We rent ready-to-fly aircraft to film crews, survey firms and search teams, and too much of our fleet is always in repair.
We need a 7-inch FPV quadcopter: radio-controlled, flown by the live picture from a nose camera, and carried to site on foot.

1. Volume is 2,000 a year. We pay up to 450 euros each without battery, and up to 2 euros for a spare propeller.
2. It carries 1.5 kg besides its battery. Full thrust is at least three times the loaded take-off weight.
3. It flies on our standard pack: 6S lithium, 22.2 V, 4,000 mAh, 0.6 kg, XT60 plug. The pack changes without tools. Without payload it hovers for 30 minutes.
4. It weighs no more than 450 g without battery, propellers and antennas.
5. With propellers and video antenna off, it fits a case tray of 340 x 290 x 75 mm, folded or not.
6. The picture, 90 degrees wide, shows no propeller at any camera angle from level to 40 degrees up.
7. Flying nose-first into a 50 mm post at 1.5 m/s, without payload, must not harm the camera.
8. A customer can change a broken arm on site in 15 minutes, with one hex key and no soldering.
9. It takes the spares we stock: electronics on a 30.5 mm square of M3 screws; motors with four M3 on a 19 mm circle; propellers with a 5 mm bore and M5 nut; 19 mm cameras with M2 side threads; 5.8 GHz antennas on SMA. Our radios work at 868/915 MHz.
10. It flies in dry weather from 0 to 40 °C, off grass and gravel.
11. We expect an ordinary small-aircraft maker, with moulding, casting, sheet metal, printing, composites, machining and electronics assembly in house or near by, and the usual catalogue suppliers.

**Design reasoning**

**What it must lift**

I start with weight. I allow 0.55 kg for the aircraft ready to fly; with the 0.6 kg pack and 1.5 kg of payload that makes 2.65 kg, or 26 N. Three times that is 78 N, so each rotor must give 19.5 N. I aim for 25 N, and that is the load case for every arm. At full thrust everything on board weighs 3.8 times as much, so pack and payload press on the deck with 2.1 x 9.81 x 3.8 = 78 N; I take 80 N.

**Keeping the blades out of the picture**

A plain X with the same 309 mm motor diagonal puts the motors at 109 mm each way. Seen from a level lens, the discs then begin 46 degrees off the axis, and the picture ends at 45. That leaves nothing for a slightly bent arm. So I point the front arms almost sideways, 10 degrees forward, and sweep the rear arms back at 46.8 degrees. The front motors sit 243 mm apart, the rear ones 231 mm. The discs now begin at least 55 degrees off the axis over the whole tilt range, and front and rear blade tips still pass 22 mm apart.

Folding arms would make a smaller parcel, but the frame with fixed arms measures 301 x 255 mm and the tray takes it. A hinge also wears: 0.1 mm of play across a 20 mm joint is 0.6 mm at the motor. The arms are bolted.

**A frame that customers can mend**

A moulded shell would hide the wiring, but one crack scraps it. I choose an open sandwich: bottom plate and clamp plate grip the arm roots, and a top plate on 23 mm standoffs carries the battery. Plates and arms are routed from flat sheet, so the price aim needs no frame tooling.

The rear arm decides the sheet. The plates let go of it 112 mm from the motor, where it is 12.6 mm wide. In 6 mm carbon laminate of 55 GPa, 25 N gives 2,800 N mm / 76 mm³ = 37 MPa and lifts the motor 1 mm. With some 60 g at the tip it rings at about 100 Hz. A 4 mm arm would lift 3.3 mm and ring near 55 Hz, closer to the rates at which the flight controller corrects. Aluminium would be heavier and stay bent after a crash. Each arm turns over to serve the other side, so two spares cover four corners.

The plates are 2.5 mm. The parts list files all five laminate pieces under the grade "phenolic laminate" and names the stock as T700 carbon. Purchasing must order by the stock, because phenolic is about an eighth as stiff.

Two M3 screws hold each arm. One runs into a press nut in the clamp plate, the other into a standoff. At 0.6 N m a screw pulls about 1,000 N, and the standoff's end face of 9.5 mm² bears on the laminate with 105 MPa. I therefore only break its edges by 0.1 mm.

**The nose**

Two milled 6061 cheeks hold the camera and reach 6 mm ahead of its glass. A 50 mm post enters the 19 mm gap between them by only 2 mm. Stopping 1.15 kg from 1.5 m/s takes 260 N on average if frame and pack together give 5 mm, and about twice that at the peak, or 260 N a cheek. The cheeks themselves may give less than 2.4 mm of that, or the post reaches the rim of the lens barrel when the camera is tilted up 27 degrees. A turned crossbar ties them below the lens. The camera pivots on two M2 screws, and a second pair runs in arc slots whose ends stop it at 0 and 40 degrees.

**The rotors**

Direct drive leaves no gears to break. The motor is an outrunner on a bought wound stator, 28 x 7 mm, 1,300 rpm/V, which means 0.0073 N m/A.

- Loaded hover needs 6.5 N a rotor: about 105 W at 11,000 rpm, or 0.09 N m against 0.15 rated.
- Three times the weight needs 19.5 N: 354 W in the ideal case at 19,000 rpm. The peak torque of 0.3 N m gives 597 W there, so a blade efficiency of 0.59 is enough.
- The full 25 N at 21,500 rpm would need 0.76. That is optimistic, and a thrust stand must settle it.

Base and bell cap are turned and milled in 7075. The steel ring has a 1.2 mm wall to carry the flux of 14 magnets. Two 685 bearings run on a hollow, hardened and ground 420 stainless shaft. The bell is open on top, so the propeller's wash cools the windings.

The 2 euro limit settles the propeller. Laid-up carbon blades cannot meet it, while two moulds, one for each hand, may with polycarbonate. The price of that is a trailing edge of 1 mm, the least our moulder fills. I estimate that it costs 7 to 10 % of the power at full speed.

**Electronics and wiring**

The speed controller and flight controller stand on silicone grommets on the 30.5 mm square. At 42 A each channel loses 42² x 2 x 0.85 mΩ = 3 W in its transistors. There is no heat spreader, so the board relies on moving air.

Three 18 AWG wires a motor run on top of the arm under a thin polycarbonate cover. The 12 AWG battery leads are tied to a standoff, so a tug on the plug does not reach the solder. The flight controller's four sockets have 8, 6, 4 and 3 ways, so no two leads can be swapped. A holder, to be printed in flexible polyurethane once the parts list is changed from PA12, slides over the tail standoffs and carries the SMA socket and the control dipole. Camera, transmitter, receiver and antennas are bought. There is no fuse: the radio disarms the motors and the plug isolates.

**Putting it together**

The root screws stand up through the bottom plate as pilots. The arms drop over them, then the clamp plate with its press nuts, then the standoffs. Motors, covers, boards, transmitter, camera cage and tail holder follow. The top plate closes the frame. Two rubber pads keep the pack 1.35 mm above the screw heads, and two straps hold it. Propellers go on last.

To change an arm, the customer removes two frame screws and four motor screws from below with a 2 mm key, peels off the wire cover and slides the arm out. The motor stays on its wires.

**Check against the brief**

1. Price: not costed. Aircraft and spare propeller must be quoted for 2,000 aircraft a year, against 450 and 2 euros, before release. Routed flat sheet, arms that serve both sides and moulded propellers serve it.
2. Payload and thrust: to be tested. Three times the weight looks within reach; the 25 N I aim for would be 3.8 times. Either lasts only seconds: three times the weight would draw 4 x 354 W / 22.2 V = 64 A even in the ideal case, and the flight controller is to cut back to 60 A. The payload has no mount of its own: it is strapped on with the pack, and a bulky one needs longer straps. So that it cannot drop, each aircraft is to come with a second pair, not in the parts list yet, 400 mm long against the 250 mm of the fitted one, which reaches round 75 mm more height. This pair must still be shake-tested with the pack and 1.5 kg of payload. With payload the pack lasts under 8 minutes: 3.2 Ah / 25 A.
3. Pack: plug and tool-free change met. Hover time is missed by my sum and still to be tested. I expect about 168 W, and 80 % of 89 Wh then gives 25 minutes. Thirty need 71 Wh / 0.5 h = 142 W. Losing the 55 g of point 4 saves about 11 W, and blades reshaped for hovering must save the other 15 W, which is not certain and may cost full thrust.
4. Mass: missed. I estimate 505 g with wires, against 450 g. Motors, arms and plates must lose 55 g between them, which has to be worked out and may cost thrust or stiffness.
5. Tray: met, 301 x 255 x 65 mm with the straps standing up, against 340 x 290 x 75 mm.
6. Picture: met, with the discs at least 55 degrees off the axis and the picture ending at 45. The parts list must still name a 90-degree lens.
7. Post: to be tested. The cheeks touch first, and how far they give must be worked out.
8. Arm change: one key and no soldering, met. The 15 minutes are to be tested, since the screws are thread-locked and the cover must be stuck down again.
9. Spares: met on all five interfaces (30.5 mm square with M3, 19 mm circle with M3, 5 mm bore with M5 nut, 19 mm camera with M2, SMA), and the receiver works at 868/915 MHz. A camera also needs a second M2 thread 5 mm below the first, or it loses its tilt stops.
10. Weather and ground: to be tested. I estimate 70 °C on the speed controller in a loaded hover at 40 °C. In still air it would overheat, so there can be no long bench runs. The speed controller must therefore still be set to cut back when hot, at a limit that must still be tested to lie clear of any flight. Flight at 0 °C and take-off from grass and gravel are to be tested too: the blades pass only 29 mm above the ground.

Full throttle draws 170 A through a plug rated for 60 A, so it is for seconds only. The flight controller, which so far only warns, must be set to cut it back to 60 A then, after a time that a test of the plug must still give.

Some weak spots stay open. An unloaded hover turns at about 120 Hz, not far above the arm's 100 Hz, so bells and propellers must be well balanced. Lighter motors and reshaped blades could bring the two together, which must be checked along with points 3 and 4. The aircraft stands on its screw heads, and gravel will wear their sockets, which the arm change needs: the bottom plate must get feet before release. The dipole's clips must still be tried in the polyurethane.

To the buyer: the model that follows has neither the saving of 55 g nor the reshaped blades yet. The quotes, the feet, the shake test of the longer straps and the tests for both cut-backs hold up its release. So do weight and hover time, unless 505 g and 25 minutes would do for you: would they?

design.py (build123d, millimetres) builds the pieces and their assembly, and ends with product, the parts list, where each made piece names the folder of its shop programs. Its other words: bodies: what moves as one, the first standing still; joins: how the copies of a body hold; joints: a tree, each at 0 in the pose drawn; holds_by: the pair that keeps a setting, or hand, or load; stops: copies that meet at the end of a range; cables: drawn only; order: each copy with the way it comes from, and how far; show: about six seconds of the product at work; in_place: wound, tied or threaded where it sits; carries: the load of its use; yearly: how many are made in a year; spec: the ratings, loads, sizes and flows of such a product; drives: what moves each axis; tools: tool points with their payload; balances: it walks, flies, swims or balances. Part 1 of 2:

FILE: design.py
"""A 7-inch FPV quadcopter, with its two battery straps and without the battery. The nose points to -y, its left side to +x."""
import math

from build123d import *


# ---- Levels
HEAD_H = 1.65                   # it stands on the heads of its M3 button screws
PLATE_T, ARM_T = 2.5, 6
PAD_T = 3                       # the battery lies 1.35 clear of the screw heads beside the pads
STANDOFF_D, STANDOFF_H = 5, 23
STANDOFF_TAP = 10               # the two tap drills meet
STANDOFF_EDGE = 0.1             # only broken, so that the whole end face bears on the laminate
Z_BOTTOM = HEAD_H
Z_ARM = Z_BOTTOM + PLATE_T
Z_CLAMP = Z_ARM + ARM_T
Z_DECK = Z_CLAMP + PLATE_T
Z_TOP = Z_DECK + STANDOFF_H
Z_PAD = Z_TOP + PLATE_T
M3_HOLE, M2_HOLE, TAP_ROOM, THREAD_MOUTH = 3.2, 2.2, 1.5, 0.15
PRESS_NUT_HOLE, PRESS_NUT_H, PRESS_NUT_SHANK = 4.5, 1, 2  # knurled shank in the plate, flange on top: 3 mm of thread

# ---- Left arms: the motor's axis, the heading, and distances inboard from that axis; eye: x, y and diameter of a lightening hole through its root and the bottom plate, at the front through the clamp plate too
FRONT = dict(motor=(121.5, -99.5), angle=-10, nut=90, post=107.5, eye=(6.5, -82.5, 7), wing=84, cover=(30, 80))
REAR = dict(motor=(115.5, 99.5), angle=46.8, nut=120, post=146, eye=(6.5, -10.3, 7), wing=112, cover=(42, 107))
ARM_HALF, ARM_ROOT_HALF, ARM_GAP = 5.75, 6.3, 0.1
MOTOR_PAD = [(-21, ARM_HALF, 18), (-8.5, 13, 5), (-0.5, 10.6, 12), (7, 13, 5), (15, 8, 14), (29, 3.6, 3.5)]
MOTOR_PCD, MOTOR_RELIEF = 19, 11  # standard motor foot: four M3 on a 19 mm circle
GUARD_HOLE, GUARD_HOLE_AT = 4.5, 19
COVER_W, COVER_H, COVER_WALL, COVER_R = 9, 5, 0.4, 1.6


def on_arm(arm, inboard, across=0):
    """The point of the plan that lies so far inboard of a left motor, and so far across its arm."""
    p = Vector(*arm["motor"]) + Vector(-inboard, across).rotate(Axis.Z, arm["angle"])
    return p.X, p.Y


def in_arm(arm, x, y):
    """A point of the plan as its arm sees it: the motor's axis is the origin, +x points outboard."""
    p = (Vector(x, y) - Vector(*arm["motor"])).rotate(Axis.Z, -arm["angle"])
    return p.X, p.Y


def both(points):
    """Points of the left side, each with its twin on the right."""
    return [(side * x, *rest) for x, *rest in points for side in (1, -1)]


def mirrored(half):
    """A whole outline from its left half."""
    return [*half, *[(-x, y, r) for x, y, r in reversed(half) if x]]


# ---- Hole patterns
STACK_PITCH, STACK_Y, VTX_Y = 30.5, -44, 40  # standard 30.5 mm square
SQUARE = both([(STACK_PITCH / 2, -STACK_PITCH / 2), (STACK_PITCH / 2, STACK_PITCH / 2)])
STACK_HOLES = [(x, y + STACK_Y) for x, y in SQUARE]
VTX_HOLES = [(x, y + VTX_Y) for x, y in SQUARE]
ARM_NUTS = both([on_arm(arm, arm["nut"]) for arm in (FRONT, REAR)])
ARM_POSTS = both([on_arm(arm, arm["post"]) for arm in (FRONT, REAR)])
TAIL_X, TAIL_Y = 10.25, 78.5
TAIL_POSTS = both([(TAIL_X, TAIL_Y)])
SPARE_HOLES = both([(15, 62)])
CAMERA_W, CHEEK_T, CHEEK_WEB = 19, 6.5, 3  # standard micro camera, 19 mm wide
CAGE_X, CAGE_TOP_Y, CAGE_FOOT_Y = (CAMERA_W + CHEEK_T) / 2, -119.5, -110
CAGE_TOPS, CAGE_FEET = both([(CAGE_X, CAGE_TOP_Y)]), both([(CAGE_X, CAGE_FOOT_Y)])
MOTOR_HOLES = [tuple(Vector(MOTOR_PCD / 2, 0).rotate(Axis.Z, a))[:2] for a in (45, 135, 225, 315)]

# ---- Plate outlines, left half: x, y, corner radius
WAIST, BULKHEAD_Y, TOP_NOSE_Y = 20.5, -89, -122.8
FRONT_ARMPIT, REAR_ARMPIT, REAR_HOLLOW = (WAIST, -74.5, 15), (WAIST, -12, 15), (17.5, 25, 12)
WINGS = [(*on_arm(FRONT, FRONT["wing"], -ARM_ROOT_HALF), 3), (*on_arm(FRONT, FRONT["wing"], ARM_ROOT_HALF), 3), FRONT_ARMPIT,
         REAR_ARMPIT, (*on_arm(REAR, REAR["wing"], -ARM_ROOT_HALF), 3), (*on_arm(REAR, REAR["wing"], ARM_ROOT_HALF), 3)]
BOTTOM_OUTLINE = [(7, -117.5, 2), (9, -119.5, 2), (16, -119.5, 2), (16.5, -106, 8), (13, -98, 8), (18, BULKHEAD_Y, 6), *WINGS, (25, 20.5, 4), (19, 7, 15), (11, 0.5, 10)]
CLAMP_OUTLINE = [(15, BULKHEAD_Y, 10), *WINGS, REAR_HOLLOW, (17.5, 43, 6), (20.5, 48, 6), (20.5, 58, 15), (14.5, 73, 15), (14.5, 83, 4), (6, 83, 3.5), (4.5, 75, 4)]
TOP_HALF, EAR = 15, 19.5
TOP_OUTLINE = [(6.5, -114, 7), (9.5, -119, 2), (9.5, TOP_NOSE_Y, 1), (16, TOP_NOSE_Y, 1), (16, -112, 10), (14, -105, 10), (TOP_HALF, -99, 10),
               *[(x, y + dy, r) for _, y in ARM_POSTS[::2] for x, dy, r in ((TOP_HALF, -8, 4), (EAR, -3, 4), (EAR, 3, 4), (TOP_HALF, 8, 4))],
               (TOP_HALF, 52, 4), (13.5, 56, 4), (14, 82.5, 3), (6.5, 82.5, 3), (5.5, 73.5, 5)]
FRONT_ROOT = [(15, BULKHEAD_Y, 10), (ARM_GAP, BULKHEAD_Y, 1), (ARM_GAP, -76, 1), (27, -75.5, 12)]  # the roots butt on the centre line
REAR_ROOT = [(21, -11, 12), (12, -17, 4), (ARM_GAP, -17, 1), (ARM_GAP, -4, 1), (10, -1.5, 6), (19.5, 6.5, 15), (25.5, 20, 4)]
LATTICE_R = 0.8
VENT_R = 2.5  # vents, left half
BOTTOM_VENTS = [[(6, -68), (12.5, -46)], [(12.5, -42), (6, -20)], [(8.5, -113.5), (7, -93)]]
CLAMP_VENTS = [[(7, -67), (12.5, -44), (7, -21)], [(8, 21), (9, 42), (11.5, 51), (8, 57)], [(9.5, 60.5), (7, 71.5)]]
KEY_HOLE = 7  # lets a key reach the stack screws

# ---- Battery pads, from the front edge of each; the top plate has the same openings
PAD_FRONTS = (-100.5, -19)
PAD_OUTLINE = [(0, 8.5, 1.5), (6.5, -1.5, 3.5), (12, 1.5, 4), (12, 72, 10), (0, 89.5, 2.5)]
PAD_MIDDLE = [(16.5, 26, 4.8), (37.5, 28, 5), (55, 66.5, 6), (74.5, 83.5, 4.6)]  # fans: base, apex, half width
FAN_BULGE, FAN_R = 1.5, 8
PAD_SIDE = [[(9, 1.5), (9, 13), (2.8, 12)], [(9, 17.5), (9, 34.5), (4.4, 26)], [(9, 41.5), (9, 53), (3.2, 41.5)], [(9, 60), (9, 71.5), (3, 71.5)]]
TAIL_VENT = [(9.8, 58.5), (9.8, 73), (4.8, 66)]

# ---- Battery straps, threaded under the top plate behind its ears. The inside of an empty loop, left half: x, z, corner radius
STRAP_W, STRAP_T, STRAP_YS, TONGUE_END = 20, 1.2, (-62, 15), 12
STRAP_HALF, BUCKLE_Z, BUCKLE_PITCH, BUCKLE_WIRE = 31, 51, 6, 1.5
STRAP_LOOP = [(TOP_HALF, Z_TOP, 0), (TOP_HALF, Z_PAD + 1.5, 2), (STRAP_HALF, 44, 4), (STRAP_HALF, 62, 8)]
BUCKLE_X = -STRAP_HALF - STRAP_T / 2

# ---- Camera cage, seen from the side: y, z, corner radius
CAMERA_PIVOT = (-114, 24.3)
TILT, TILT_RANGE, LOCK_R = 5, (0, 40), 5
BAR_AT, BAR_D, BAR_TAP = (-122.8, 11.6), 4.5, 6
BROW_Z, SILL_Z, LUG_Z, CHEEK_STEP_Y = 30, 8.5, 9.65, TOP_NOSE_Y - 0.2
CHEEK_OUTLINE = [(-119, Z_ARM, 2), (-105.5, Z_ARM, 0.8), (-105.5, LUG_Z, 0.8), (-114.5, LUG_Z, 1.5), (-115.5, 14.5, 1.5), (-109.5, 18, 3), (-109.5, 28, 3), (-114.5, 32, 3),
                 (-114.5, Z_TOP, 0.8), (CHEEK_STEP_Y, Z_TOP, 0), (CHEEK_STEP_Y, Z_PAD, 0), (-131, 37.3, 1.5), (-133.5, 26, 25), (-127.3, 10.8, 6)]
CHEEK_WINDOW = [(-129, BROW_Z, 1.5), (-129.3, 24.5, 8), (-124.5, 14.5, 1.5), (-117.3, 26, 3), (-117.3, BROW_Z, 1.5)]
CHEEK_RECESS = [(-125, BROW_Z, 8), (-138, BROW_Z + 7, 0), (-138, SILL_Z, 0), (-118, SILL_Z, 4), (-114, LUG_Z + 0.5, 0), (-100, LUG_Z + 0.5, 0), (-100, BROW_Z, 0)]

# ---- Motor 2807, heights above the arm
BELL_D, BELL_LOW, RING_TOP, RIM_TOP, BELL_TOP = 33, 6.2, 15.6, 17.4, 19.3
RING_BORE, SPIGOT_BORE, SPOKE_LOW, HUB_LOW, HUB_D, SEAT_D = 30.6, 28.8, 16.4, 15, 9, 13  # the ring's 1.2 mm wall carries the magnets' flux at under 1.7 T
CAP_CROWN = [(BELL_D / 2, RIM_TOP - 0.4), (BELL_D / 2 - 0.8, RIM_TOP + 0.2), (SEAT_D / 2, BELL_TOP - 0.4)]
SPOKES, SPOKE_W, WINDOW_IN, WINDOW_OUT, WINDOW_R = 3, 4.5, 7.5, 14.2, 3
GRIP_GROOVES, GRIP_DEPTH = 10, 0.3
STATOR_D, STATOR_LOW, STATOR_H, STATOR_BORE, YOKE_D, TEETH, TOOTH_W = 28, 7, 7, 13, 16.4, 12, 2.2
POLES, MAGNET_T, MAGNET_ARC = 14, 1.1, 19.5
STATOR_TOP = STATOR_LOW + STATOR_H
COMB_LOW, COMB_D, COMB_GAP = STATOR_TOP - 2, RING_BORE - 0.1, MAGNET_ARC + 0.4  # teeth on the cap pilot the ring and hold each magnet within 0.05 of its place
FOOT_T, LOBE_R, FOOT_WAIST_R, NECK_D = 4, 3, 7.5, 14
BEARING_BORE, BEARING_D, BEARING_W, BEARING_SHOULDER_D = 5, 11, 5, 9.6  # bearing 685
BEARING_LEVELS = (3, STATOR_TOP - BEARING_W)
GLUE_GAP, PRESS, LEAD_IN = 0.03, 0.03, 0.3
BEARING_SEAT_D, RING_PRESS = BEARING_D - 0.015, 0.05
JOURNAL_D = BEARING_BORE - 0.01  # the bell slides out of its bearings
ORING_GAP, WASHER_T = 0.8, 0.5  # the O-ring is squeezed by a fifth and preloads the bearings
SHAFT_LOW, SHAFT_TOP, COLLAR_D, SHAFT_TAP = BEARING_LEVELS[0] - ORING_GAP, 32.6, 6.8, 6.5
SHAFT_BORE, CENTRE_HOLE = 2.5, 3  # the shaft is hollow
PROP_SEAT_D, THREAD_FROM = 4.95, 24  # standard propeller shaft: M5 on a 4.95 mm seat

# ---- Propeller 7 x 4, three blades
PROP_HUB_D, PROP_HUB_H, PROP_BORE, PROP_DRAFT, BLADES = 14, 7.5, 5, 0.6, 3
POCKET_R, POCKET_W, POCKET_DEPTH, POCKET_ARC = 4.7, 1.6, 5, 50  # cored from below, between the roots
GATE_T, BORE_LEAD_IN = 1.2, 0.4  # the gate lies in a countersink, so that the bore stays as moulded
ROOT_R, CAMBER = 1.2, 0.035  # at 21,500 rpm a blade pulls 390 N on a blended root of 32 mm2: 12 MPa, and 32 MPa in the blend
# Stations: radius, leading edge (across, high), trailing edge (across, high), thickness, diameter of the round edges.
# The sections' centres rise on a straight line, along which thrust and centrifugal pull act together.
BLADE = [(3.5, 4.4, 4.2, -4.4, 3, 4, 2.6), (9, 5.3, 5.4, -5.3, 1.9, 3.9, 2), (15, 7.2, 6.9, -7.1, 0.6, 3, 1.1), (22, 8.6, 7.6, -8.4, 0, 2.2, 1),
         (31, 9, 7.8, -8.7, 0.2, 1.7, 1), (41, 8.8, 7.7, -8.6, 1.2, 1.5, 1), (51, 8.2, 7.4, -8, 2.3, 1.4, 1), (61, 7.3, 7.1, -7.1, 3.4, 1.3, 1),
         (70, 6.1, 6.9, -6, 4.3, 1.3, 1), (78, 4.7, 6.8, -4.8, 5, 1.2, 1), (85, 3.1, 6.7, -3.7, 5.5, 1.2, 1), (88.6, 1, 6.6, -3.1, 5.9, 1.2, 1)]
# Aerofoil, from its round nose: share of the chord, share of what the thickness adds to that of the edges
AEROFOIL = [(0, 0), (0.005, 0.05), (0.02, 0.15), (0.06, 0.4), (0.15, 0.8), (0.3, 1), (0.55, 0.75), (0.8, 0.3), (0.93, 0.08), (0.98, 0.02), (0.995, 0), (1, 0)]

# ---- Boards
BOARD_T, GROMMET_HOLE, GROMMET_D, GROMMET_H = 1.6, 4, 6, 6
Z_GROMMET = Z_DECK + PRESS_NUT_H
Z_ESC = Z_GROMMET + (GROMMET_H - BOARD_T) / 2
Z_FC = Z_ESC + GROMMET_H
BOARD_FRONT, FC_REAR, ESC_FRONT = -20, 20, -24.5
ESC_OUTLINE = [(10.5, ESC_FRONT, 1), (10.5, BOARD_FRONT, 1), (21, BOARD_FRONT, 4), (21, -14.5, 1), (22.8, -13.2, 1), (22.8, 13.2, 1), (21, 14.5, 1),
               (21, 20, 4), (12.5, 20, 1), (10.5, 28, 2)]
FC_OUTLINE = [(19, BOARD_FRONT, 3.5), (19, FC_REAR, 3.5)]
PHASE_X, PHASE_FIRST, PHASE_PITCH = 21, 3, 4
PHASE_YS = [PHASE_FIRST + k * PHASE_PITCH for k in range(3)]  # one motor's pads, from the board's middle
PHASE_PADS, PHASE_SLOT = both([(PHASE_X, end * y) for end in (-1, 1) for y in PHASE_YS]), (1.8, 2.8)
BATTERY_PAD, BATTERY_HOLE = (6.2, 24.5), 4.8
HARNESS_X, CAMERA_PORT_X, VTX_PORT_X, RX_PORT_X = -4, 6.5, -6.5, 2.5
SOCKET_DEPTH, SOCKET_H, PLUG_IN, PLUG_OUT = 4.3, 2.9, 3, 2  # standard JST SH, 1 mm pitch
TAPE_T, SPACER_H, LUG_T = 1, 3, 1.5
VTX_L, VTX_W, VTX_H, VTX_PLUG = 40, 24, 10.5, (-6, 6)
Z_VTX = Z_DECK + SPACER_H
CAP_D, CAP_L, CAP_PITCH, CAP_Y = 10, 20, 5, -14.5
RX_SIZE, RX_AT = (18, 11, 4), (-2, 11.5)

# ---- Tail
SLEEVE_D, SLEEVE_PLAY, SLEEVE_MOUTH = 8, 0.3, 6.4
SMA_AT, SMA_LIFT, SMA_D, SMA_HOLE, SMA_WALL, SMA_AF = (90, 25), 28, 6.35, 6.6, 3, 8  # standard SMA: 1/4-36, 8 mm hexagon
SMA_NUT_H, SMA_LENGTH, ANTENNA_FROM = 2, 11, 6.5
DIPOLE_AT, DIPOLE_HALF, DIPOLE_ROOT_D = (106, 17), 74.5, 3.6
CLIP_X, CLIP_W, CLIP_D, CLIP_MOUTH = 14.5, 4, 9.5, 2.8
STALK = [(0, 0, 9), (1.5, 0, 26), (6.5, 0, 80), (12, 0, 139)]  # the soft stalk, as it is bent by hand
PLUG_AT, PLUG_AXIS, PLUG_ACROSS = (50, 17.5, 40), (0.72, -0.25, 0.65), (-0.5, 0.45, 0.75)
PHASE_D, BATTERY_D, SIGNAL_D = 2.3, 4.2, 0.8  # 18, 12 and 28 AWG
TIE_W, TIE_T, TIE_Z, TIE_HEADING = 2.5, 1, 27.5, 35
TIE_REACH = (STANDOFF_D + BATTERY_D) / 2 + TIE_T
XT60_PITCH, XT60_L, XT60_MOUTH, XT60_CAP = 7.2, 13, 7.5, 6  # standard XT60

UP = (Align.CENTER, Align.CENTER, Align.MIN)
DOWN = (Align.CENTER, Align.CENTER, Align.MAX)
FLIP = Rot(0, 180, 0)


def outline(corners, radius=0):
    """A face through corners (x, y, radius), or (x, y) with one radius for all."""
    with BuildSketch() as face:
        Polygon(*[c[:2] for c in corners], align=None)
        for x, y, *own in corners:
            if r := own[0] if own else radius:
                fillet(face.vertices().sort_by_distance((x, y, 0))[0], r)
    return face.sketch


def turned(points):
    """The half section (radius, z) of a round piece, ready to revolve about z."""
    return Plane.XZ * outline(points)


def pad_openings(front=0):
    middle = [[(half, base), (0, apex), (-half, base), (0, base + math.copysign(FAN_BULGE, base - apex), FAN_R)] for base, apex, half in PAD_MIDDLE]
    sides = [[(side * x, y) for x, y in corners] for corners in PAD_SIDE for side in (1, -1)]
    return [[(x, y + front, *own) for x, y, *own in corners] for corners in middle + sides]


def screw_hole(diameter, thickness):
    """A hole through a plate that lies on z = 0, with a lead-in on top."""
    r = diameter / 2
    with BuildPart() as hole:
        revolve(turned([(0, 0), (r, 0), (r, thickness - LEAD_IN), (r + LEAD_IN, thickness), (0, thickness)]))
    return hole.part


# ---------------------------------------------------------------- Frame
# Plates and arms are cut from T700 carbon-fibre laminate (55 GPa): full thrust lifts a rear motor by 1 mm, and its arm rings at 100 Hz.
LAMINATE, LAMINATE_GRADE = "T700 carbon-fibre laminate, twill faces", "phenolic laminate"


def make_bottom_plate():
    with BuildPart() as plate:
        extrude(outline(mirrored(BOTTOM_OUTLINE)), PLATE_T)
        for vent in BOTTOM_VENTS:
            extrude(outline(mirrored([(*corner, VENT_R) for corner in vent])), PLATE_T, mode=Mode.SUBTRACT)
        with Locations(*ARM_NUTS, *ARM_POSTS, *CAGE_FEET):
            add(screw_hole(M3_HOLE, PLATE_T), mode=Mode.SUBTRACT)
        with Locations(*STACK_HOLES):
            Hole(KEY_HOLE / 2)
        for x, y, diameter in both([FRONT["eye"], REAR["eye"]]):
            with Locations((x, y)):
                Hole(diameter / 2)
    return plate.part


def make_clamp_plate():
    with BuildPart() as plate:
        extrude(outline(mirrored(CLAMP_OUTLINE)), PLATE_T)
        for vent in CLAMP_VENTS:
            extrude(outline(mirrored([(*corner, VENT_R) for corner in vent])), PLATE_T, mode=Mode.SUBTRACT)
        with Locations(*ARM_POSTS, *TAIL_POSTS):  # flat seats for the standoffs, whose screws come from below
            Hole(M3_HOLE / 2)
        with Locations(*VTX_HOLES, *SPARE_HOLES):
            add(screw_hole(M3_HOLE, PLATE_T), mode=Mode.SUBTRACT)
        with Locations(*ARM_NUTS, *STACK_HOLES):
            add(screw_hole(PRESS_NUT_HOLE, PLATE_T), mode=Mode.SUBTRACT)
        with Locations(*both([FRONT["eye"][:2]])):
            Hole(FRONT["eye"][2] / 2)
    return plate.part


def make_top_plate():
    with BuildPart() as plate:
        extrude(outline(mirrored(TOP_OUTLINE)), PLATE_T)
        for opening in [*pad_openings(PAD_FRONTS[0]), *pad_openings(PAD_FRONTS[1]), TAIL_VENT, [(-x, y) for x, y in TAIL_VENT]]:
            extrude(outline(opening, LATTICE_R), PLATE_T, mode=Mode.SUBTRACT)
        with Locations(*CAGE_TOPS, *ARM_POSTS, *TAIL_POSTS):
            add(screw_hole(M3_HOLE, PLATE_T), mode=Mode.SUBTRACT)
    return plate.part


def arm_body(arm, root):
    """One arm serves both sides: the right one is turned over."""
    pad = [*[(x, -y, r) for x, y, r in MOTOR_PAD], *reversed(MOTOR_PAD)]
    corners = [(-arm["wing"], -ARM_ROOT_HALF, 10), *pad, (-arm["wing"], ARM_ROOT_HALF, 10), *[(*in_arm(arm, x, y), r) for x, y, r in reversed(root)]]
    with BuildPart() as body:
        extrude(outline(corners), ARM_T)
        with Locations(*MOTOR_HOLES, (-arm["nut"], 0), (-arm["post"], 0)):
            add(screw_hole(M3_HOLE, ARM_T), mode=Mode.SUBTRACT)
        Hole(MOTOR_RELIEF / 2)
        with Locations(in_arm(arm, *arm["eye"][:2])):
            Hole(arm["eye"][2] / 2)
        with Locations((GUARD_HOLE_AT, 0)):
            add(screw_hole(GUARD_HOLE, ARM_T), mode=Mode.SUBTRACT)
    return body.part


def make_front_arm():
    return arm_body(FRONT, FRONT_ROOT)


def make_rear_arm():
    return arm_body(REAR, REAR_ROOT)


def make_battery_pad():
    with BuildPart() as pad:
        extrude(outline(mirrored(PAD_OUTLINE)), PAD_T)
        for opening in pad_openings():
            extrude(outline(opening, LATTICE_R), PAD_T, mode=Mode.SUBTRACT)
    return pad.part


def strap_loop(grow):
    """The strap's loop, so far outside its inner face."""
    with BuildSketch() as loop:
        add(outline(mirrored(STRAP_LOOP)))
        if grow:
            offset(amount=grow)
    return loop.sketch


def make_battery_strap():
    """One end is sewn round the buckle's lower bar. The other runs round the upper bar and back, and its hooks hold it on the loop."""
    bars = [(BUCKLE_X, BUCKLE_Z + way * BUCKLE_PITCH / 2) for way in (1, -1)]
    with BuildPart() as strap:
        with BuildSketch(Plane.XZ):
            add(strap_loop(2 * STRAP_T))
            with Locations((TONGUE_END, bars[0][1])):
                Rectangle(2 * STRAP_HALF, STRAP_HALF, align=(Align.MAX, Align.MIN), mode=Mode.INTERSECT)
            add(strap_loop(STRAP_T))
        extrude(amount=STRAP_W / 2, both=True)
        with BuildSketch(Plane.XY.offset(STRAP_LOOP[-1][1] + STRAP_T)):  # the tongue's round end
            with Locations((TONGUE_END, 0)):
                Rectangle(STRAP_W, 2 * STRAP_W)
            with Locations((TONGUE_END - STRAP_W, 0)):
                RectangleRounded(2 * STRAP_W, STRAP_W + 0.2, 8, mode=Mode.SUBTRACT)
        extrude(amount=2 * STRAP_T, mode=Mode.SUBTRACT)
        with BuildSketch(Plane.XZ):
            add(strap_loop(0))
            with Locations((BUCKLE_X, BUCKLE_Z)):
                Rectangle(2 * BUCKLE_PITCH, BUCKLE_PITCH)
        extrude(amount=STRAP_W, both=True, mode=Mode.SUBTRACT)
        with Locations(*[(x, 0, z) for x, z in bars]):
            Cylinder(BUCKLE_WIRE / 2 + STRAP_T, STRAP_W, rotation=(90, 0, 0))
            Cylinder(BUCKLE_WIRE / 2, STRAP_W, rotation=(90, 0, 0), mode=Mode.SUBTRACT)
    return strap.part


def make_strap_buckle():
    with BuildSketch(Plane.YZ) as eye:
        RectangleRounded(STRAP_W + 2 * BUCKLE_WIRE + 1, BUCKLE_PITCH, BUCKLE_WIRE)
    with BuildPart() as buckle:
        with BuildSketch(Plane.XZ):
            with Locations((0, BUCKLE_PITCH / 2)):
                Circle(BUCKLE_WIRE / 2)
        sweep(path=eye.sketch.wire())
    return buckle.part


def tapped_hole(thread, pitch, depth):
    """A thread from z = 0 upward, with its lead-in and its tap drill."""
    core = (thread - pitch) / 2
    with BuildPart() as hole:
        revolve(turned([(0, 0), (thread / 2 + THREAD_MOUTH, 0), (thread / 2, THREAD_MOUTH), (thread / 2, depth), (core, depth), (core, depth + TAP_ROOM), (0, depth + TAP_ROOM + 0.36 * core)]))
    return hole.part


def pillar(diameter, length, edge, *thread):
    """A round pillar, tapped at both ends."""
    with BuildPart() as part:
        Cylinder(diameter / 2, length, align=UP)
        chamfer(part.edges().filter_by(GeomType.CIRCLE), edge)
        with Locations(Pos(), Pos(0, 0, length) * FLIP):
            add(tapped_hole(*thread), mode=Mode.SUBTRACT)
    return part.part


def make_standoff():
    return pillar(STANDOFF_D, STANDOFF_H, STANDOFF_EDGE, 3, 0.5, STANDOFF_TAP)


def make_crossbar():
    return pillar(BAR_D, CAMERA_W, LEAD_IN, 2, 0.4, BAR_TAP)


def wire_cover(arm):
    with BuildPart() as cover:
        with BuildSketch(Plane.YZ):
            RectangleRounded(COVER_W, COVER_H, COVER_R)
            RectangleRounded(COVER_W - 2 * COVER_WALL, COVER_H - 2 * COVER_WALL, COVER_R - COVER_WALL, mode=Mode.SUBTRACT)
        extrude(amount=arm["cover"][1] - arm["cover"][0])
    return cover.part


def make_front_wire_cover():
    return wire_cover(FRONT)


def make_rear_wire_cover():
    return wire_cover(REAR)


def tilt_slot():
    """The lock screw's way round the camera's pivot; the slot's ends stop the tilt."""
    with BuildLine() as swing:
        CenterArc(CAMERA_PIVOT, LOCK_R, 269 - TILT_RANGE[0], TILT_RANGE[0] - TILT_RANGE[1] + 2)
    with BuildSketch() as slot:
        SlotArc(swing.wire(), M2_HOLE)
    return slot.sketch


def make_left_cheek():
    """Its inner face is x = 0; y and z are the aircraft's."""
    with BuildPart() as cheek:
        extrude(Plane.YZ * outline(CHEEK_OUTLINE), CHEEK_T)
        extrude(Plane.YZ.offset(CHEEK_WEB) * outline(CHEEK_RECESS), CHEEK_T, mode=Mode.SUBTRACT)
        extrude(Plane.YZ * outline(CHEEK_WINDOW), CHEEK_T, mode=Mode.SUBTRACT)
        with BuildSketch(Plane.YZ):
            with Locations(CAMERA_PIVOT, BAR_AT):
                Circle(M2_HOLE / 2)
            add(tilt_slot())
        extrude(amount=CHEEK_T, mode=Mode.SUBTRACT)
        with Locations((CHEEK_T / 2, CAGE_TOP_Y, BROW_Z)):
            Cylinder(1.5, Z_TOP - BROW_Z, align=UP, mode=Mode.SUBTRACT)
        with Locations((CHEEK_T / 2, CAGE_FOOT_Y, Z_ARM)):
            Cylinder(1.5, LUG_Z - Z_ARM, align=UP, mode=Mode.SUBTRACT)
    return cheek.part


def make_right_cheek():
    with BuildPart() as cheek:
        add(mirror(make_left_cheek(), Plane.YZ, mode=Mode.PRIVATE))
    return cheek.part


SMA_PLANE = Plane((0, *SMA_AT), x_dir=(1, 0, 0), z_dir=Vector(0, 1, 0).rotate(Axis.X, SMA_LIFT))


def make_tail_holder():
    """Two sleeves for the tail standoffs, a bridge for the SMA socket and two braced clips for the dipole."""
    y, z = DIPOLE_AT
    with BuildPart() as holder:
        extrude(Plane.XY.offset(18) * outline(mirrored([(TAIL_X, TAIL_Y + 1.5, 0), (TAIL_X, TAIL_Y + 4, 0), (5.5, 95, 0)])), 15)
        split(bisect_by=SMA_PLANE, keep=Keep.BOTTOM)
        with Locations(*[(x, TAIL_Y, Z_DECK) for x, _ in TAIL_POSTS]):
            Cylinder(SLEEVE_D / 2, STANDOFF_H, align=UP)
        for side in (1, -1):
            for (x0, y0, low, high), width in (((TAIL_X + 1.8, TAIL_Y + 1.5, Z_DECK + 1, Z_TOP - 1.5), 3.2), ((5.5, 86, 19, 26), 3)):
                with BuildSketch(Plane.XZ.offset(-y0)):
                    with Locations((side * x0, (low + high) / 2)):
                        Rectangle(width, high - low)
                with BuildSketch(Plane.XZ.offset(2.5 - y)):
                    with Locations((side * CLIP_X, z + 0.5)):
                        Rectangle(width, 2 * width + 0.5)
                loft()
            with Locations((side * CLIP_X, y, z)):
                Cylinder(CLIP_D / 2, CLIP_W, rotation=(0, 90, 0))
        with Locations((0, y, z)):
            Cylinder(DIPOLE_ROOT_D / 2 + 0.05, 4 * CLIP_X, rotation=(0, 90, 0), mode=Mode.SUBTRACT)
            Box(4 * CLIP_X, CLIP_D, CLIP_MOUTH, align=(Align.CENTER, Align.MIN, Align.CENTER), mode=Mode.SUBTRACT)
        with BuildSketch(Plane.YZ):  # lead-in to the clips
            Polygon((y + 0.5, z), (y + 5.5, z - 2.7), (y + 5.5, z + 2.7), align=None)
        extrude(amount=2 * CLIP_X, both=True, mode=Mode.SUBTRACT)
        with Locations(*TAIL_POSTS):
            Hole((STANDOFF_D + SLEEVE_PLAY) / 2)
        with Locations(*[(x, y, Z_DECK) for x, y in TAIL_POSTS]):  # lead-in to the sleeves
            Cone(SLEEVE_MOUTH / 2, STANDOFF_D / 2, 1.2, align=UP, mode=Mode.SUBTRACT)
        with BuildSketch(SMA_PLANE):
            Circle(SMA_HOLE / 2)
        extrude(amount=-SMA_WALL, mode=Mode.SUBTRACT)
        with BuildSketch(SMA_PLANE.offset(-SMA_WALL)):  # keeps the socket from turning
            RegularPolygon((SMA_AF + SLEEVE_PLAY) / 2, 6, major_radius=False, rotation=30)
        extrude(amount=-15, mode=Mode.SUBTRACT)
    return holder.part


# ---------------------------------------------------------------- Motor
def make_motor_base():
    lower, upper = BEARING_LEVELS
    seat, shoulder, tube = BEARING_SEAT_D / 2, BEARING_SHOULDER_D / 2, (STATOR_BORE - GLUE_GAP) / 2
    with BuildPart() as base:
        with BuildSketch() as foot:
            Circle(FOOT_WAIST_R)
            with Locations(*MOTOR_HOLES):
                Circle(LOBE_R)
            fillet([v for v in foot.vertices() if abs(math.hypot(v.X, v.Y) - FOOT_WAIST_R) < 0.01 and abs(v.Y) > 1], 2.2)
        extrude(amount=FOOT_T)
        revolve(turned([(0, FOOT_T), (NECK_D / 2, FOOT_T), (NECK_D / 2, STATOR_LOW), (tube, STATOR_LOW), (tube, STATOR_TOP - LEAD_IN), (tube - LEAD_IN, STATOR_TOP), (0, STATOR_TOP)]))
        revolve(turned([(0, 0), (seat + LEAD_IN, 0), (seat, LEAD_IN), (seat, lower + BEARING_W), (shoulder, lower + BEARING_W), (shoulder, upper), (seat, upper),
                        (seat, STATOR_TOP - LEAD_IN), (seat + LEAD_IN, STATOR_TOP), (0, STATOR_TOP)]), mode=Mode.SUBTRACT)
        with Locations(*MOTOR_HOLES):
            Cylinder(1.5, FOOT_T, align=UP, mode=Mode.SUBTRACT)
    return base.part


def bell_window():
    """One of the cap's openings, about +x."""
    with BuildSketch() as window:
        Circle(WINDOW_OUT)
        Circle(WINDOW_IN, mode=Mode.SUBTRACT)
        apex = SPOKE_W / 2 / math.sin(math.pi / SPOKES)
        Polygon((apex, 0), *[(apex + BELL_D, side * BELL_D * math.tan(math.pi / SPOKES)) for side in (-1, 1)], align=None, mode=Mode.INTERSECT)
        fillet(window.vertices().filter_by(lambda v: abs(v.Y) > 0.1), WINDOW_R)
    return window.sketch


def make_bell_cap():
    bore, comb, spigot, rim = BEARING_BORE / 2, COMB_D / 2, (RING_BORE + RING_PRESS) / 2, BELL_D / 2
    with BuildPart() as cap:
        revolve(turned([(bore + LEAD_IN, HUB_LOW), (HUB_D / 2, HUB_LOW), (HUB_D / 2, SPOKE_LOW), (SPIGOT_BORE / 2, SPOKE_LOW), (SPIGOT_BORE / 2, COMB_LOW),
                        (comb - LEAD_IN, COMB_LOW), (comb, COMB_LOW + LEAD_IN), (comb, STATOR_TOP), (spigot, STATOR_TOP + LEAD_IN), (spigot, RING_TOP), (rim, RING_TOP),
                        *CAP_CROWN, (SEAT_D / 2, BELL_TOP), (bore, BELL_TOP), (bore, HUB_LOW + LEAD_IN)]))
        with BuildSketch():
            with PolarLocations(0, SPOKES, 180 / SPOKES):
                add(bell_window())
        extrude(amount=BELL_TOP, mode=Mode.SUBTRACT)
        with BuildSketch():  # a seat for each magnet
            with PolarLocations(0, POLES):
                Polygon(*[Vector(r, 0).rotate(Axis.Z, way * COMB_GAP / 2) for r, way in ((WINDOW_IN, -1), (BELL_D, -1), (BELL_D, 1), (WINDOW_IN, 1))], align=None)
        extrude(amount=STATOR_TOP, mode=Mode.SUBTRACT)
        for k in range(GRIP_GROOVES // 2):  # the serrated seat bites into the propeller's hub
            with BuildSketch(Plane.XZ.rotated((0, 0, 360 * k / GRIP_GROOVES))):
                Polygon((0, BELL_TOP - GRIP_DEPTH), (GRIP_DEPTH, BELL_TOP), (-GRIP_DEPTH, BELL_TOP), align=None)
            extrude(amount=SEAT_D, both=True, mode=Mode.SUBTRACT)
    return cap.part


def make_rotor_ring():
    with BuildPart() as ring:
        with BuildSketch(Plane.XY.offset(BELL_LOW)):
            Circle(BELL_D / 2)
            Circle(RING_BORE / 2, mode=Mode.SUBTRACT)
        extrude(amount=RING_TOP - BELL_LOW)
        chamfer(ring.edges().group_by(Axis.Z)[-1].sort_by(SortBy.RADIUS)[0], LEAD_IN)
    return ring.part


def make_motor_shaft():
    journal, seat, neck = JOURNAL_D / 2, (BEARING_BORE + PRESS) / 2, PROP_SEAT_D / 2
    with BuildPart() as shaft:
        revolve(turned([(0, SHAFT_LOW), (journal - LEAD_IN, SHAFT_LOW), (journal, SHAFT_LOW + LEAD_IN), (journal, STATOR_TOP), (COLLAR_D / 2, STATOR_TOP), (COLLAR_D / 2, HUB_LOW),
                        (seat, HUB_LOW), (seat, BELL_TOP - 0.8), (neck, BELL_TOP - 0.3), (neck, THREAD_FROM), (2.5, THREAD_FROM), (2.5, SHAFT_TOP - 0.5), (2, SHAFT_TOP),
                        (CENTRE_HOLE / 2, SHAFT_TOP), (0, SHAFT_TOP - CENTRE_HOLE / 2 / math.tan(math.radians(30)))]))
        Hole(SHAFT_BORE / 2)
        with Locations((0, 0, SHAFT_LOW)):
            Cylinder(1.5, SHAFT_TAP, align=UP, mode=Mode.SUBTRACT)
    return shaft.part


def make_stator_core():
    with BuildPart() as core:
        with BuildSketch(Plane.XY.offset(STATOR_LOW)):
            Circle(YOKE_D / 2)
            with PolarLocations(STATOR_D / 2, TEETH):
                Rectangle(STATOR_D / 2 - STATOR_BORE / 2, TOOTH_W, align=(Align.MAX, Align.CENTER))
                Rectangle(1.1, 5.6, align=(Align.MAX, Align.CENTER))
            Circle(STATOR_D / 2 - 0.01, mode=Mode.INTERSECT)
            Circle(STATOR_BORE / 2, mode=Mode.SUBTRACT)
        extrude(amount=STATOR_H)
    return core.part


def make_stator_winding():
    """Twelve coils, and the ring of phase links under them."""
    with BuildPart() as coil:
        for radius, width, height in ((YOKE_D / 2 + 0.3, 4, STATOR_H + 2.8), (STATOR_D / 2 - 1.3, 5.8, STATOR_H + 3.6)):
            with BuildSketch(Plane.YZ.offset(radius)):
                RectangleRounded(width, height, width / 2 - 0.3)
        loft()
        Box(STATOR_D, TOOTH_W, STATOR_H, mode=Mode.SUBTRACT)
    with BuildPart() as winding:
        with BuildSketch(Plane.XY.offset(FOOT_T + 0.6)):
            Circle(11.5)
            Circle(9.3, mode=Mode.SUBTRACT)
        extrude(amount=1.2)
        with Locations((0, 0, STATOR_LOW + STATOR_H / 2)), PolarLocations(0, TEETH):
            add(coil.part)
    return winding.part


def make_lead_sleeve():
    """Shrink sleeve over the three leads, where they leave the winding."""
    with BuildPart() as sleeve:
        with BuildSketch(Plane.YZ.offset(-10)):
            with Locations((0, 2.4)):
                RectangleRounded(8.4, 4.4, 1.8)
        with BuildSketch(Plane.YZ.offset(-23)):
            with Locations((0, 2.2)):
                RectangleRounded(8, 3.4, 1.5)
        loft()
    return sleeve.part


def make_magnet():
    with BuildPart() as magnet:
        outer = RING_BORE / 2 - GLUE_GAP
        revolve(turned([(outer - MAGNET_T, STATOR_LOW), (outer, STATOR_LOW), (outer, STATOR_TOP), (outer - MAGNET_T, STATOR_TOP)]), revolution_arc=MAGNET_ARC)
    return magnet.part


def make_balancing_putty():
    """On the ring's ledge under the magnets. The balancing machine gives its place and amount, to leave 3 mg at most (G6.3)"""
    with BuildPart() as putty:
        wall = RING_BORE / 2
        revolve(turned([(wall - 1, STATOR_LOW), (wall, BELL_LOW + 0.1), (wall, STATOR_LOW)]), revolution_arc=MAGNET_ARC)
    return putty.part


def ring(bore, outside, height):
    with BuildPart() as part:
        Cylinder(outside / 2, height, align=UP)
        Hole(bore / 2)
    return part.part


def make_bearing_inner():
    return ring(BEARING_BORE, 6.9, BEARING_W)


def make_bearing_outer():
    return ring(7.3, BEARING_D, BEARING_W)


def make_o_ring():
    with BuildPart() as part:
        Torus(BEARING_BORE / 2 + 0.5, 0.5)
    return part.part


# ---------------------------------------------------------------- Propellers
def camber_line(station):
    """Points (across, high, thickness) of a blade's section, from the leading edge. Both edges are rounded."""
    _, y0, z0, y1, z1, thick, edge = station
    chord, points = math.hypot(y1 - y0, z1 - z0), []
    for t, share in AEROFOIL:
        inset = min(t * chord, (1 - t) * chord, edge / 2)
        points.append((y0 + (y1 - y0) * t, z0 + (z1 - z0) * t + 4 * CAMBER * chord * t * (1 - t), 2 * math.sqrt(inset * (edge - inset)) + (thick - edge) * share))
    return points


def aerofoil(station):
    """One closed curve, over the blade's back and home under its face."""
    back, face = ([Vector(y, z + way * t / 2) for y, z, t in camber_line(station)] for way in (1, -1))
    turns = [math.acos(1 - 2 * t) for t, *_ in AEROFOIL]
    return Edge.make_spline(back + face[-2:0:-1], periodic=True, parameters=turns + [2 * math.pi - a for a in turns[-2::-1]])


def make_propeller_ccw():
    bore, lean = PROP_BORE / 2, math.tan(math.radians(PROP_DRAFT)) * PROP_HUB_H
    with BuildPart() as blade:
        for station in BLADE:
            with BuildSketch(Plane.YZ.offset(station[0])):
                make_face(aerofoil(station))
        loft()
    with BuildPart() as prop:
        Cone(PROP_HUB_D / 2, PROP_HUB_D / 2 - lean, PROP_HUB_H, align=UP, rotation=(0, 0, 180))
        with PolarLocations(0, BLADES):
            add(blade.part)
        fillet(prop.edges(Select.NEW), ROOT_R)
        revolve(turned([(0, 0), (bore + BORE_LEAD_IN, 0), (bore, BORE_LEAD_IN), (bore, PROP_HUB_H - GATE_T), (bore + GATE_T, PROP_HUB_H), (0, PROP_HUB_H)]), mode=Mode.SUBTRACT)
        with BuildSketch():
            with PolarLocations(0, BLADES, 180 / BLADES):
                SlotArc(Edge.make_circle(POCKET_R, start_angle=-POCKET_ARC / 2, end_angle=POCKET_ARC / 2), POCKET_W)
        extrude(amount=POCKET_DEPTH, taper=1, mode=Mode.SUBTRACT)
    return prop.part


def make_propeller_cw():
    with BuildPart() as prop:
        add(mirror(make_propeller_ccw(), Plane.XZ, mode=Mode.PRIVATE))
    return prop.part


# ---------------------------------------------------------------- Boards
def board(half):
    with BuildPart() as part:
        extrude(outline(mirrored(half)), BOARD_T)
        with Locations(*SQUARE):
            Hole(GROMMET_HOLE / 2)
    return part.part


def phase_slot():
    with BuildSketch() as slot:
        SlotOverall(*reversed(PHASE_SLOT), rotation=90)
    return slot.sketch


def make_speed_controller():
    with BuildPart() as part:
        add(board(ESC_OUTLINE))
        with BuildSketch():
            with Locations(*PHASE_PADS):
                add(phase_slot())
            with Locations(*both([BATTERY_PAD])):
                Circle(BATTERY_HOLE / 2)
        extrude(amount=BOARD_T, mode=Mode.SUBTRACT)
    return part.part


def make_flight_controller():
    return board(FC_OUTLINE)


# ---------------------------------------------------------------- Bought electrics
def make_grommet():
    flange, r = (GROMMET_H - BOARD_T) / 2, GROMMET_D / 2
    with BuildPart() as part:
        revolve(turned([(1.5, 0, 0), (r, 0, 0.6), (r, flange, 0), (GROMMET_HOLE / 2, flange, 0), (GROMMET_HOLE / 2, GROMMET_H - flange, 0), (r, GROMMET_H - flange, 0), (r, GROMMET_H, 0.6), (1.5, GROMMET_H, 0)]))
    return part.part


def solder_bead(diameter, height):
    with BuildPart() as bead:
        Cylinder(diameter / 2, height, align=UP)
        fillet(bead.edges().sort_by(Axis.Z)[-1], diameter / 2 - 0.2)
    return bead.part


def plug_pocket(ways, plane):
    """The hole that takes a plug: plane is its mouth."""
    with BuildPart() as pocket:
        with Locations(plane):
            Box(ways + 0.8, 1.8, PLUG_IN, align=DOWN)
    return pocket.part


def facing(at, way):
    """A socket's mouth at that point, which looks along +y or -y."""
    return Plane(at, x_dir=(-way, 0, 0), z_dir=(0, way, 0))


def socket(ways):
    with BuildPart() as part:
        Box(ways + 2, SOCKET_H, SOCKET_DEPTH, align=DOWN)
        add(plug_pocket(ways, Plane.XY), mode=Mode.SUBTRACT)
    return part.part


def plug(ways):
    with BuildPart() as part:
        Box(ways + 0.8 + PRESS, 1.8, PLUG_IN, align=DOWN)
        Box(ways + 2, 2.6, PLUG_OUT, align=UP)
    return part.part


CAMERA_BACK = facing((0, 7, 4), 1)
VTX_FRONT = facing((VTX_PLUG[0], -VTX_L / 2, VTX_PLUG[1]), -1)


def make_camera():
    """Its origin is on the pivot; it looks along -y."""
    with BuildPart() as camera:
        with BuildSketch(Plane.XZ.offset(-7)):
            RectangleRounded(CAMERA_W, CAMERA_W, 1.5)
        extrude(amount=10)
        with BuildSketch(Plane.XZ.offset(3)):
            RectangleRounded(CAMERA_W, CAMERA_W, 1.5)
        with BuildSketch(Plane.XZ.offset(6)):
            RectangleRounded(14.5, 14.5, 5)
        loft()
        with BuildSketch(Plane.XZ.offset(3)):
            with PolarLocations(7.5, 4):
                Rectangle(3, 2.4)
            with PolarLocations(9, 4, 45):
                Rectangle(5, 1.2)
        extrude(amount=2.6)
        with BuildSketch(Plane.YZ.offset(CAMERA_W / 2)) as taps:
            with Locations((0, 0), (0, -LOCK_R)):
                Circle(1)
        for side in (0, 180):
            extrude(Rot(0, 0, side) * taps.sketch, -4, mode=Mode.SUBTRACT)
        add(plug_pocket(3, CAMERA_BACK), mode=Mode.SUBTRACT)
    return camera.part


def make_lens_barrel():
    with BuildPart() as barrel:
        revolve(turned([(0, 0), (7.1, 0), (7.1, 1.4), (6, 1.4), (6, 2.4), (7, 2.4), (7, 6), (6.5, 6.5), (4.6, 6.5), (4, 5.5), (0, 5.5)]))
    return barrel.part


def make_lens_glass():
    with BuildPart() as glass:
        with BuildSketch(Plane.XZ):
            with BuildLine():
                Polyline((0, 6.4), (0, 5.5), (3.9, 5.5))
                RadiusArc((3.9, 5.5), (0, 6.4), -8.9)
            make_face()
        revolve()
    return glass.part


def make_video_transmitter():
    with BuildPart() as unit:
        with BuildSketch():
            RectangleRounded(VTX_W, VTX_L, 2)
        extrude(amount=VTX_H)
        with BuildSketch():
            with Locations((0, -STACK_PITCH / 2), (0, STACK_PITCH / 2)):
                SlotCenterToCenter(STACK_PITCH, 6.4)
        extrude(amount=LUG_T)
        with Locations(*SQUARE):
            Hole(M3_HOLE / 2)
        with Locations((0, 0, VTX_H)):  # cooling fins
            with GridLocations(2.6, 1, 8, 1):
                Box(1.4, VTX_L, 2.5, align=DOWN, mode=Mode.SUBTRACT)
        with Locations((0, VTX_L / 2, 3)):  # MMCX socket
            Cylinder(2, 4, rotation=(90, 0, 0))
        add(plug_pocket(6, VTX_FRONT), mode=Mode.SUBTRACT)
    return unit.part


def make_receiver():
    with BuildPart() as unit:
        Box(*RX_SIZE, align=UP)
        fillet(unit.edges().filter_by(Axis.X), 1.2)
    return unit.part


def make_foam_tape():
    with BuildPart() as tape:
        Box(15, 8, TAPE_T, align=UP)
    return tape.part


def make_capacitor():
    """It lies along +y; its legs reach forward onto the battery pads."""
    legs = Z_ESC + BOARD_T + 0.4 - (Z_DECK + TAPE_T + CAP_D / 2)
    with BuildPart() as can:
        with BuildSketch(Plane.XZ):
            Circle(CAP_D / 2)
        extrude(amount=-CAP_L)
        fillet(can.edges().filter_by(GeomType.CIRCLE), 0.8)
        with BuildSketch(Plane.XZ):
            with Locations(*both([(CAP_PITCH / 2, legs)])):
                Circle(0.4)
        extrude(amount=7)
    return can.part


def make_sma_socket():
    """z = 0 is the holder's outer face."""
    with BuildPart() as part:
        with BuildSketch(Plane.XY.offset(-SMA_WALL)):
            RegularPolygon(SMA_AF / 2, 6, major_radius=False, rotation=30)
        extrude(amount=-2)
        revolve(turned([(0, -12), (1.7, -12), (1.7, -5), (SMA_D / 2, -5), (SMA_D / 2, SMA_LENGTH), (0, SMA_LENGTH)]))
    return part.part


def make_antenna_plug():
    with BuildPart() as part:
        with BuildSketch(Plane.XY.offset(1.5)):
            RegularPolygon(SMA_AF / 2, 6, major_radius=False)
        extrude(amount=6.5)
        Cylinder(3.8, STALK[0][2], align=UP)
        Cylinder(SMA_D / 2, SMA_LENGTH - ANTENNA_FROM, align=UP, mode=Mode.SUBTRACT)
    return part.part


def make_video_antenna():
    """160 long with its plug: a boot, a soft coaxial stalk and a round radome."""
    with BuildLine() as stalk:
        path = Spline(*STALK, tangents=[(0, 0, 1), (0.13, 0, 1)])
    with BuildPart() as antenna:
        with BuildSketch(Plane(path @ 0, z_dir=path % 0)):
            Circle(2.1)
        sweep(path=stalk.line)
        for at, radius in ((0, 3.1), (0.09, 3.1), (0.18, 2.3)):
            with BuildSketch(Plane(path @ at, z_dir=path % at, x_dir=(0, 1, 0))):
                Circle(radius)
        loft()
        revolve(Plane(path @ 1, z_dir=path % 1).location * turned([(0, -1, 0), (2.8, -1, 0), (3, 4, 0), (6.9, 4, 0.6), (6.9, 19.5, 1.2), (0, 19.5, 0)]), Axis(path @ 1, path % 1))
    return antenna.part

def make_dipole():
    root = DIPOLE_ROOT_D / 2
    half = [(0, 2.8), (3, 2.8), (CLIP_X - CLIP_W / 2 - 0.3, 2.1), (CLIP_X - CLIP_W / 2 - 0.3, root), (CLIP_X + CLIP_W / 2 + 0.3, root), (19, 1.3), (19, 0.75),
            (DIPOLE_HALF - 12, 0.75), (DIPOLE_HALF - 12, 1.6), (DIPOLE_HALF - 0.8, 1.6), (DIPOLE_HALF, 0.8), (DIPOLE_HALF, 0)]
    with BuildPart() as dipole:
        revolve(outline(mirrored([(x, r, 0) for x, r in half[1:]])), Axis.X)
        with BuildSketch(Plane.XZ):
            Circle(1.8)
        extrude(amount=6)
    return dipole.part


def xt60_section(grow=0):
    x, y = 7.8 + grow, 4.1 + grow
    return outline([(x, -y), (x, y), (-x + 2.6, y), (-x, y - 2.6), (-x, -y + 2.6), (-x + 2.6, -y)], 0.4)


def make_xt60_body():
    with BuildPart() as body:
        extrude(xt60_section(), XT60_L)
        extrude(Plane.XY.offset(XT60_L) * xt60_section(-0.8), -XT60_MOUTH, mode=Mode.SUBTRACT)
        with Locations((0, 0, 2.8)), GridLocations(2 * 7.8, 1, 2, 1):  # finger grips
            Box(1, 8.2, 3.4, mode=Mode.SUBTRACT)
    return body.part


def make_xt60_pin():
    with BuildPart() as pin:
        revolve(turned([(0, 0), (1.75, 0), (1.75, 6), (1.3, 7), (0.8, 7), (0.8, 3), (0, 3)]))
    return pin.part


def make_xt60_cap():
    with BuildPart() as cap:
        loft([Plane.XY.offset(-z) * xt60_section(grow) for z, grow in ((0, 0.1), (2, 0.1), (2.5, -0.4), (3.2, -0.4), (3.7, 0.1), (4.7, 0.1), (XT60_CAP, -0.9))], ruled=True)
    return cap.part


def make_cable_tie():
    """Drawn tight in a figure of eight round a standoff and the battery leads: it takes the pull on the plug off the solder."""
    with BuildPart() as tie:
        Cylinder(STANDOFF_D / 2 + TIE_T, TIE_W)
        with Locations((STANDOFF_D / 2 + 0.3, -1, 0)):
            Box(4.5, 4, 4.5, align=(Align.MIN, Align.CENTER, Align.CENTER))
        for grow, mode in ((2 * TIE_T, Mode.ADD), (0, Mode.SUBTRACT)):
            with BuildSketch(Plane.YZ):
                with Locations((TIE_REACH, 0)):
                    SlotCenterToCenter(BATTERY_D, BATTERY_D + grow, rotation=90)
            extrude(amount=TIE_W / 2, both=True, mode=mode)
        Hole(STANDOFF_D / 2)
    return tie.part


# ---------------------------------------------------------------- Fasteners
def button_screw(length):
    """ISO 7380, M3."""
    with BuildPart() as screw:
        with BuildSketch(Plane.XZ):
            with BuildLine():
                Polyline((1.15, HEAD_H), (0, HEAD_H), (0, -length), (1.15, -length), (1.5, 0.35 - length), (1.5, 0), (2.85, 0), (2.85, 0.25))
                RadiusArc((2.85, 0.25), (1.15, HEAD_H), -3.2)
            make_face()
        revolve()
        with BuildSketch(Plane.XY.offset(HEAD_H)):
            RegularPolygon(0.99, 6, major_radius=False)
        extrude(amount=-1.1, mode=Mode.SUBTRACT)
    return screw.part


def cap_screw(length):
    """ISO 4762, M2."""
    with BuildPart() as screw:
        revolve(turned([(0, -length), (0.75, -length), (1, 0.25 - length), (1, 0), (1.9, 0), (1.9, 1.8), (1.75, 2), (0, 2)]))
        with BuildSketch(Plane.XY.offset(2)):
            RegularPolygon(0.75, 6, major_radius=False)
        extrude(amount=-1.1, mode=Mode.SUBTRACT)
    return screw.part


def nut(thread, across, height, collar=0, flange=0):
    """A hexagon nut; a lock nut has a collar on top."""
    with BuildPart() as part:
        with BuildSketch():
            RegularPolygon(across / 2, 6, major_radius=False)
        extrude(amount=height)
        if collar:
            revolve(turned([(0, height, 0), (0.47 * across, height, 0), (0.47 * across, height + collar, 0.7), (0, height + collar, 0)]))
        if flange:
            revolve(turned([(0, 0), (flange / 2, 0), (flange / 2, 0.6), (across / 2, 1.4), (0, 1.4)]))
        Hole(thread / 2)
    return part.part


def make_press_nut():
    with BuildPart() as part:
        shank = (PRESS_NUT_HOLE + PRESS) / 2  # the knurl's crests, 4.7 across, cut into the laminate; drawn smooth
        revolve(turned([(1.5, -PRESS_NUT_SHANK), (shank - LEAD_IN, -PRESS_NUT_SHANK), (shank, LEAD_IN - PRESS_NUT_SHANK), (shank, 0), (3, 0), (3, PRESS_NUT_H), (1.5, PRESS_NUT_H)]))
    return part.part


# ---------------------------------------------------------------- Places
# Rotors: name, arm, side, hand (1 anticlockwise from above), heading of the first blade
ROTORS = [("front left", FRONT, 1, -1, 176.4), ("front right", FRONT, -1, 1, 204), ("rear left", REAR, 1, 1, 202.4), ("rear right", REAR, -1, -1, 183.6)]
MOTORS = [Pos(side * arm["motor"][0], arm["motor"][1], Z_CLAMP) * Rot(0, 0, 90 - side * (90 - arm["angle"])) for _, arm, side, _, _ in ROTORS]
BELLS = [Pos(motor.position) * Rot(0, 0, rotor[4]) for motor, rotor in zip(MOTORS, ROTORS)]
ARMS = [motor * (Pos(0, 0, -ARM_T) if rotor[2] > 0 else Rot(180, 0, 0)) for motor, rotor in zip(MOTORS, ROTORS)]
COVERS = [motor * Pos(-rotor[1]["cover"][1], 0, COVER_H / 2) for motor, rotor in zip(MOTORS, ROTORS)]
CAMERA = Pos(0, *CAMERA_PIVOT) * Rot(-TILT, 0, 0)
LENS = CAMERA * Pos(0, -6, 0) * Rot(90, 0, 0)
VTX = Pos(0, VTX_Y, Z_VTX)
SMA = SMA_PLANE.location
XT60 = Plane(PLUG_AT, z_dir=PLUG_AXIS, x_dir=Vector(PLUG_AXIS).cross(Vector(PLUG_ACROSS)).cross(Vector(PLUG_AXIS))).location
Z_ESC_TOP, Z_FC_TOP = Z_ESC + BOARD_T, Z_FC + BOARD_T
WIDE_PORTS = [facing((HARNESS_X, STACK_Y + y, z + SOCKET_H / 2), -1).location for y, z in ((ESC_FRONT, Z_ESC_TOP), (BOARD_FRONT, Z_FC_TOP))]
CAMERA_PORT, VTX_PORT, RX_PORT = (facing((x, STACK_Y + y, Z_FC_TOP + SOCKET_H / 2), way).location
                                  for x, y, way in ((CAMERA_PORT_X, BOARD_FRONT, -1), (VTX_PORT_X, FC_REAR, 1), (RX_PORT_X, FC_REAR, 1)))
CAMERA_INLET, VTX_INLET = CAMERA * CAMERA_BACK.location, VTX * VTX_FRONT.location
TIE = Pos(*ARM_POSTS[2], TIE_Z) * Rot(0, 0, TIE_HEADING)


def side_screw(side, y, z, under=0):
    return Pos(side * (CAMERA_W / 2 + CHEEK_WEB + under), y, z) * Rot(0, 90 * side, 0)


if __name__ == "__main__":
    m3 = {length: button_screw(length) for length in (6, 8, 10, 12, 16, 20)}
    front_arm, rear_arm, front_cover, rear_cover = make_front_arm(), make_rear_arm(), make_front_wire_cover(), make_rear_wire_cover()
    standoff, pad, press_nut, grommet, tape = make_standoff(), make_battery_pad(), make_press_nut(), make_grommet(), make_foam_tape()
    base, core, winding, sleeve = make_motor_base(), make_stator_core(), make_stator_winding(), make_lead_sleeve()
    cap, rotor_ring, shaft, magnet = make_bell_cap(), make_rotor_ring(), make_motor_shaft(), make_magnet()
    putty, strap, buckle = make_balancing_putty(), make_battery_strap(), make_strap_buckle()
    inner, outer, o_ring, washer = make_bearing_inner(), make_bearing_outer(), make_o_ring(), ring(M3_HOLE, 7, WASHER_T)
    cw, ccw, prop_nut = make_propeller_cw(), make_propeller_ccw(), nut(5, 8, 3.8, 1.7, 11.5)
    m2x6, m2x8, lock_nut, spacer = cap_screw(6), cap_screw(8), nut(3, 5.5, 2.4, 1.6), ring(M3_HOLE, 6, SPACER_H)
    phase_bead, battery_bead, pin = solder_bead(3.2, 2.8), solder_bead(5.4, 3.2), make_xt60_pin()
    wave_washer = ring(M2_HOLE, 5, WASHER_T)  # keeps the camera's pivot tight
    socket_8, plug_8, plug_6, plug_3 = socket(8), plug(8), plug(6), plug(3)
    assembly = Compound(children=[
        Pos(0, 0, Z_BOTTOM) * make_bottom_plate(),  # Bottom plate-1
        Pos(0, 0, Z_CLAMP) * make_clamp_plate(),  # Clamp plate-1
        Pos(0, 0, Z_TOP) * make_top_plate(),  # Top plate-1
        *[place * front_arm for place in ARMS[:2]],  # Front arm
        *[place * rear_arm for place in ARMS[2:]],  # Rear arm
        *[place * front_cover for place in COVERS[:2]],  # Front wire cover
        *[place * rear_cover for place in COVERS[2:]],  # Rear wire cover
        *[Pos(0, y, Z_PAD) * pad for y in PAD_FRONTS],  # Battery pad
        *[Pos(0, y, 0) * strap for y in STRAP_YS],  # Battery strap
        *[Pos(BUCKLE_X, y, BUCKLE_Z) * buckle for y in STRAP_YS],  # Strap buckle
        *[Pos(x, y, Z_DECK) * standoff for x, y in ARM_POSTS + TAIL_POSTS],  # Standoff
        *[Pos(x, y, Z_DECK) * press_nut for x, y in ARM_NUTS + STACK_HOLES],  # Press nut
        *[Pos(x, y, Z_BOTTOM) * FLIP * m3[12] for x, y in ARM_NUTS],  # Arm screw
        *[Pos(x, y, Z_BOTTOM) * FLIP * m3[16] for x, y in ARM_POSTS],  # Root screw
        *[Pos(x, y, Z_CLAMP) * FLIP * m3[8] for x, y in TAIL_POSTS],  # Tail screw
        *[Pos(x, y, Z_BOTTOM) * FLIP * m3[8] for x, y in CAGE_FEET],  # Cage screw
        *[Pos(x, y, Z_PAD) * m3[8] for x, y in CAGE_TOPS + ARM_POSTS + TAIL_POSTS],  # Top screw
        Pos(CAMERA_W / 2, 0, 0) * make_left_cheek(),  # Left cheek-1
        Pos(-CAMERA_W / 2, 0, 0) * make_right_cheek(),  # Right cheek-1
        Pos(-CAMERA_W / 2, *BAR_AT) * Rot(0, 90, 0) * make_crossbar(),  # Crossbar-1
        *[side_screw(side, *BAR_AT) * m2x8 for side in (1, -1)],  # Crossbar screw
        CAMERA * make_camera(),  # Camera-1
        LENS * make_lens_barrel(),  # Lens barrel-1
        LENS * make_lens_glass(),  # Lens glass-1
        *[CAMERA * side_screw(side, 0, 0) * wave_washer for side in (1, -1)],  # Wave washer
        *[CAMERA * side_screw(side, 0, z, under) * m2x6 for z, under in ((0, WASHER_T), (-LOCK_R, 0)) for side in (1, -1)],  # Camera screw
        *[motor * base for motor in MOTORS],  # Motor base
        *[motor * core for motor in MOTORS],  # Stator core
        *[motor * winding for motor in MOTORS],  # Stator winding
        *[motor * sleeve for motor in MOTORS],  # Lead sleeve
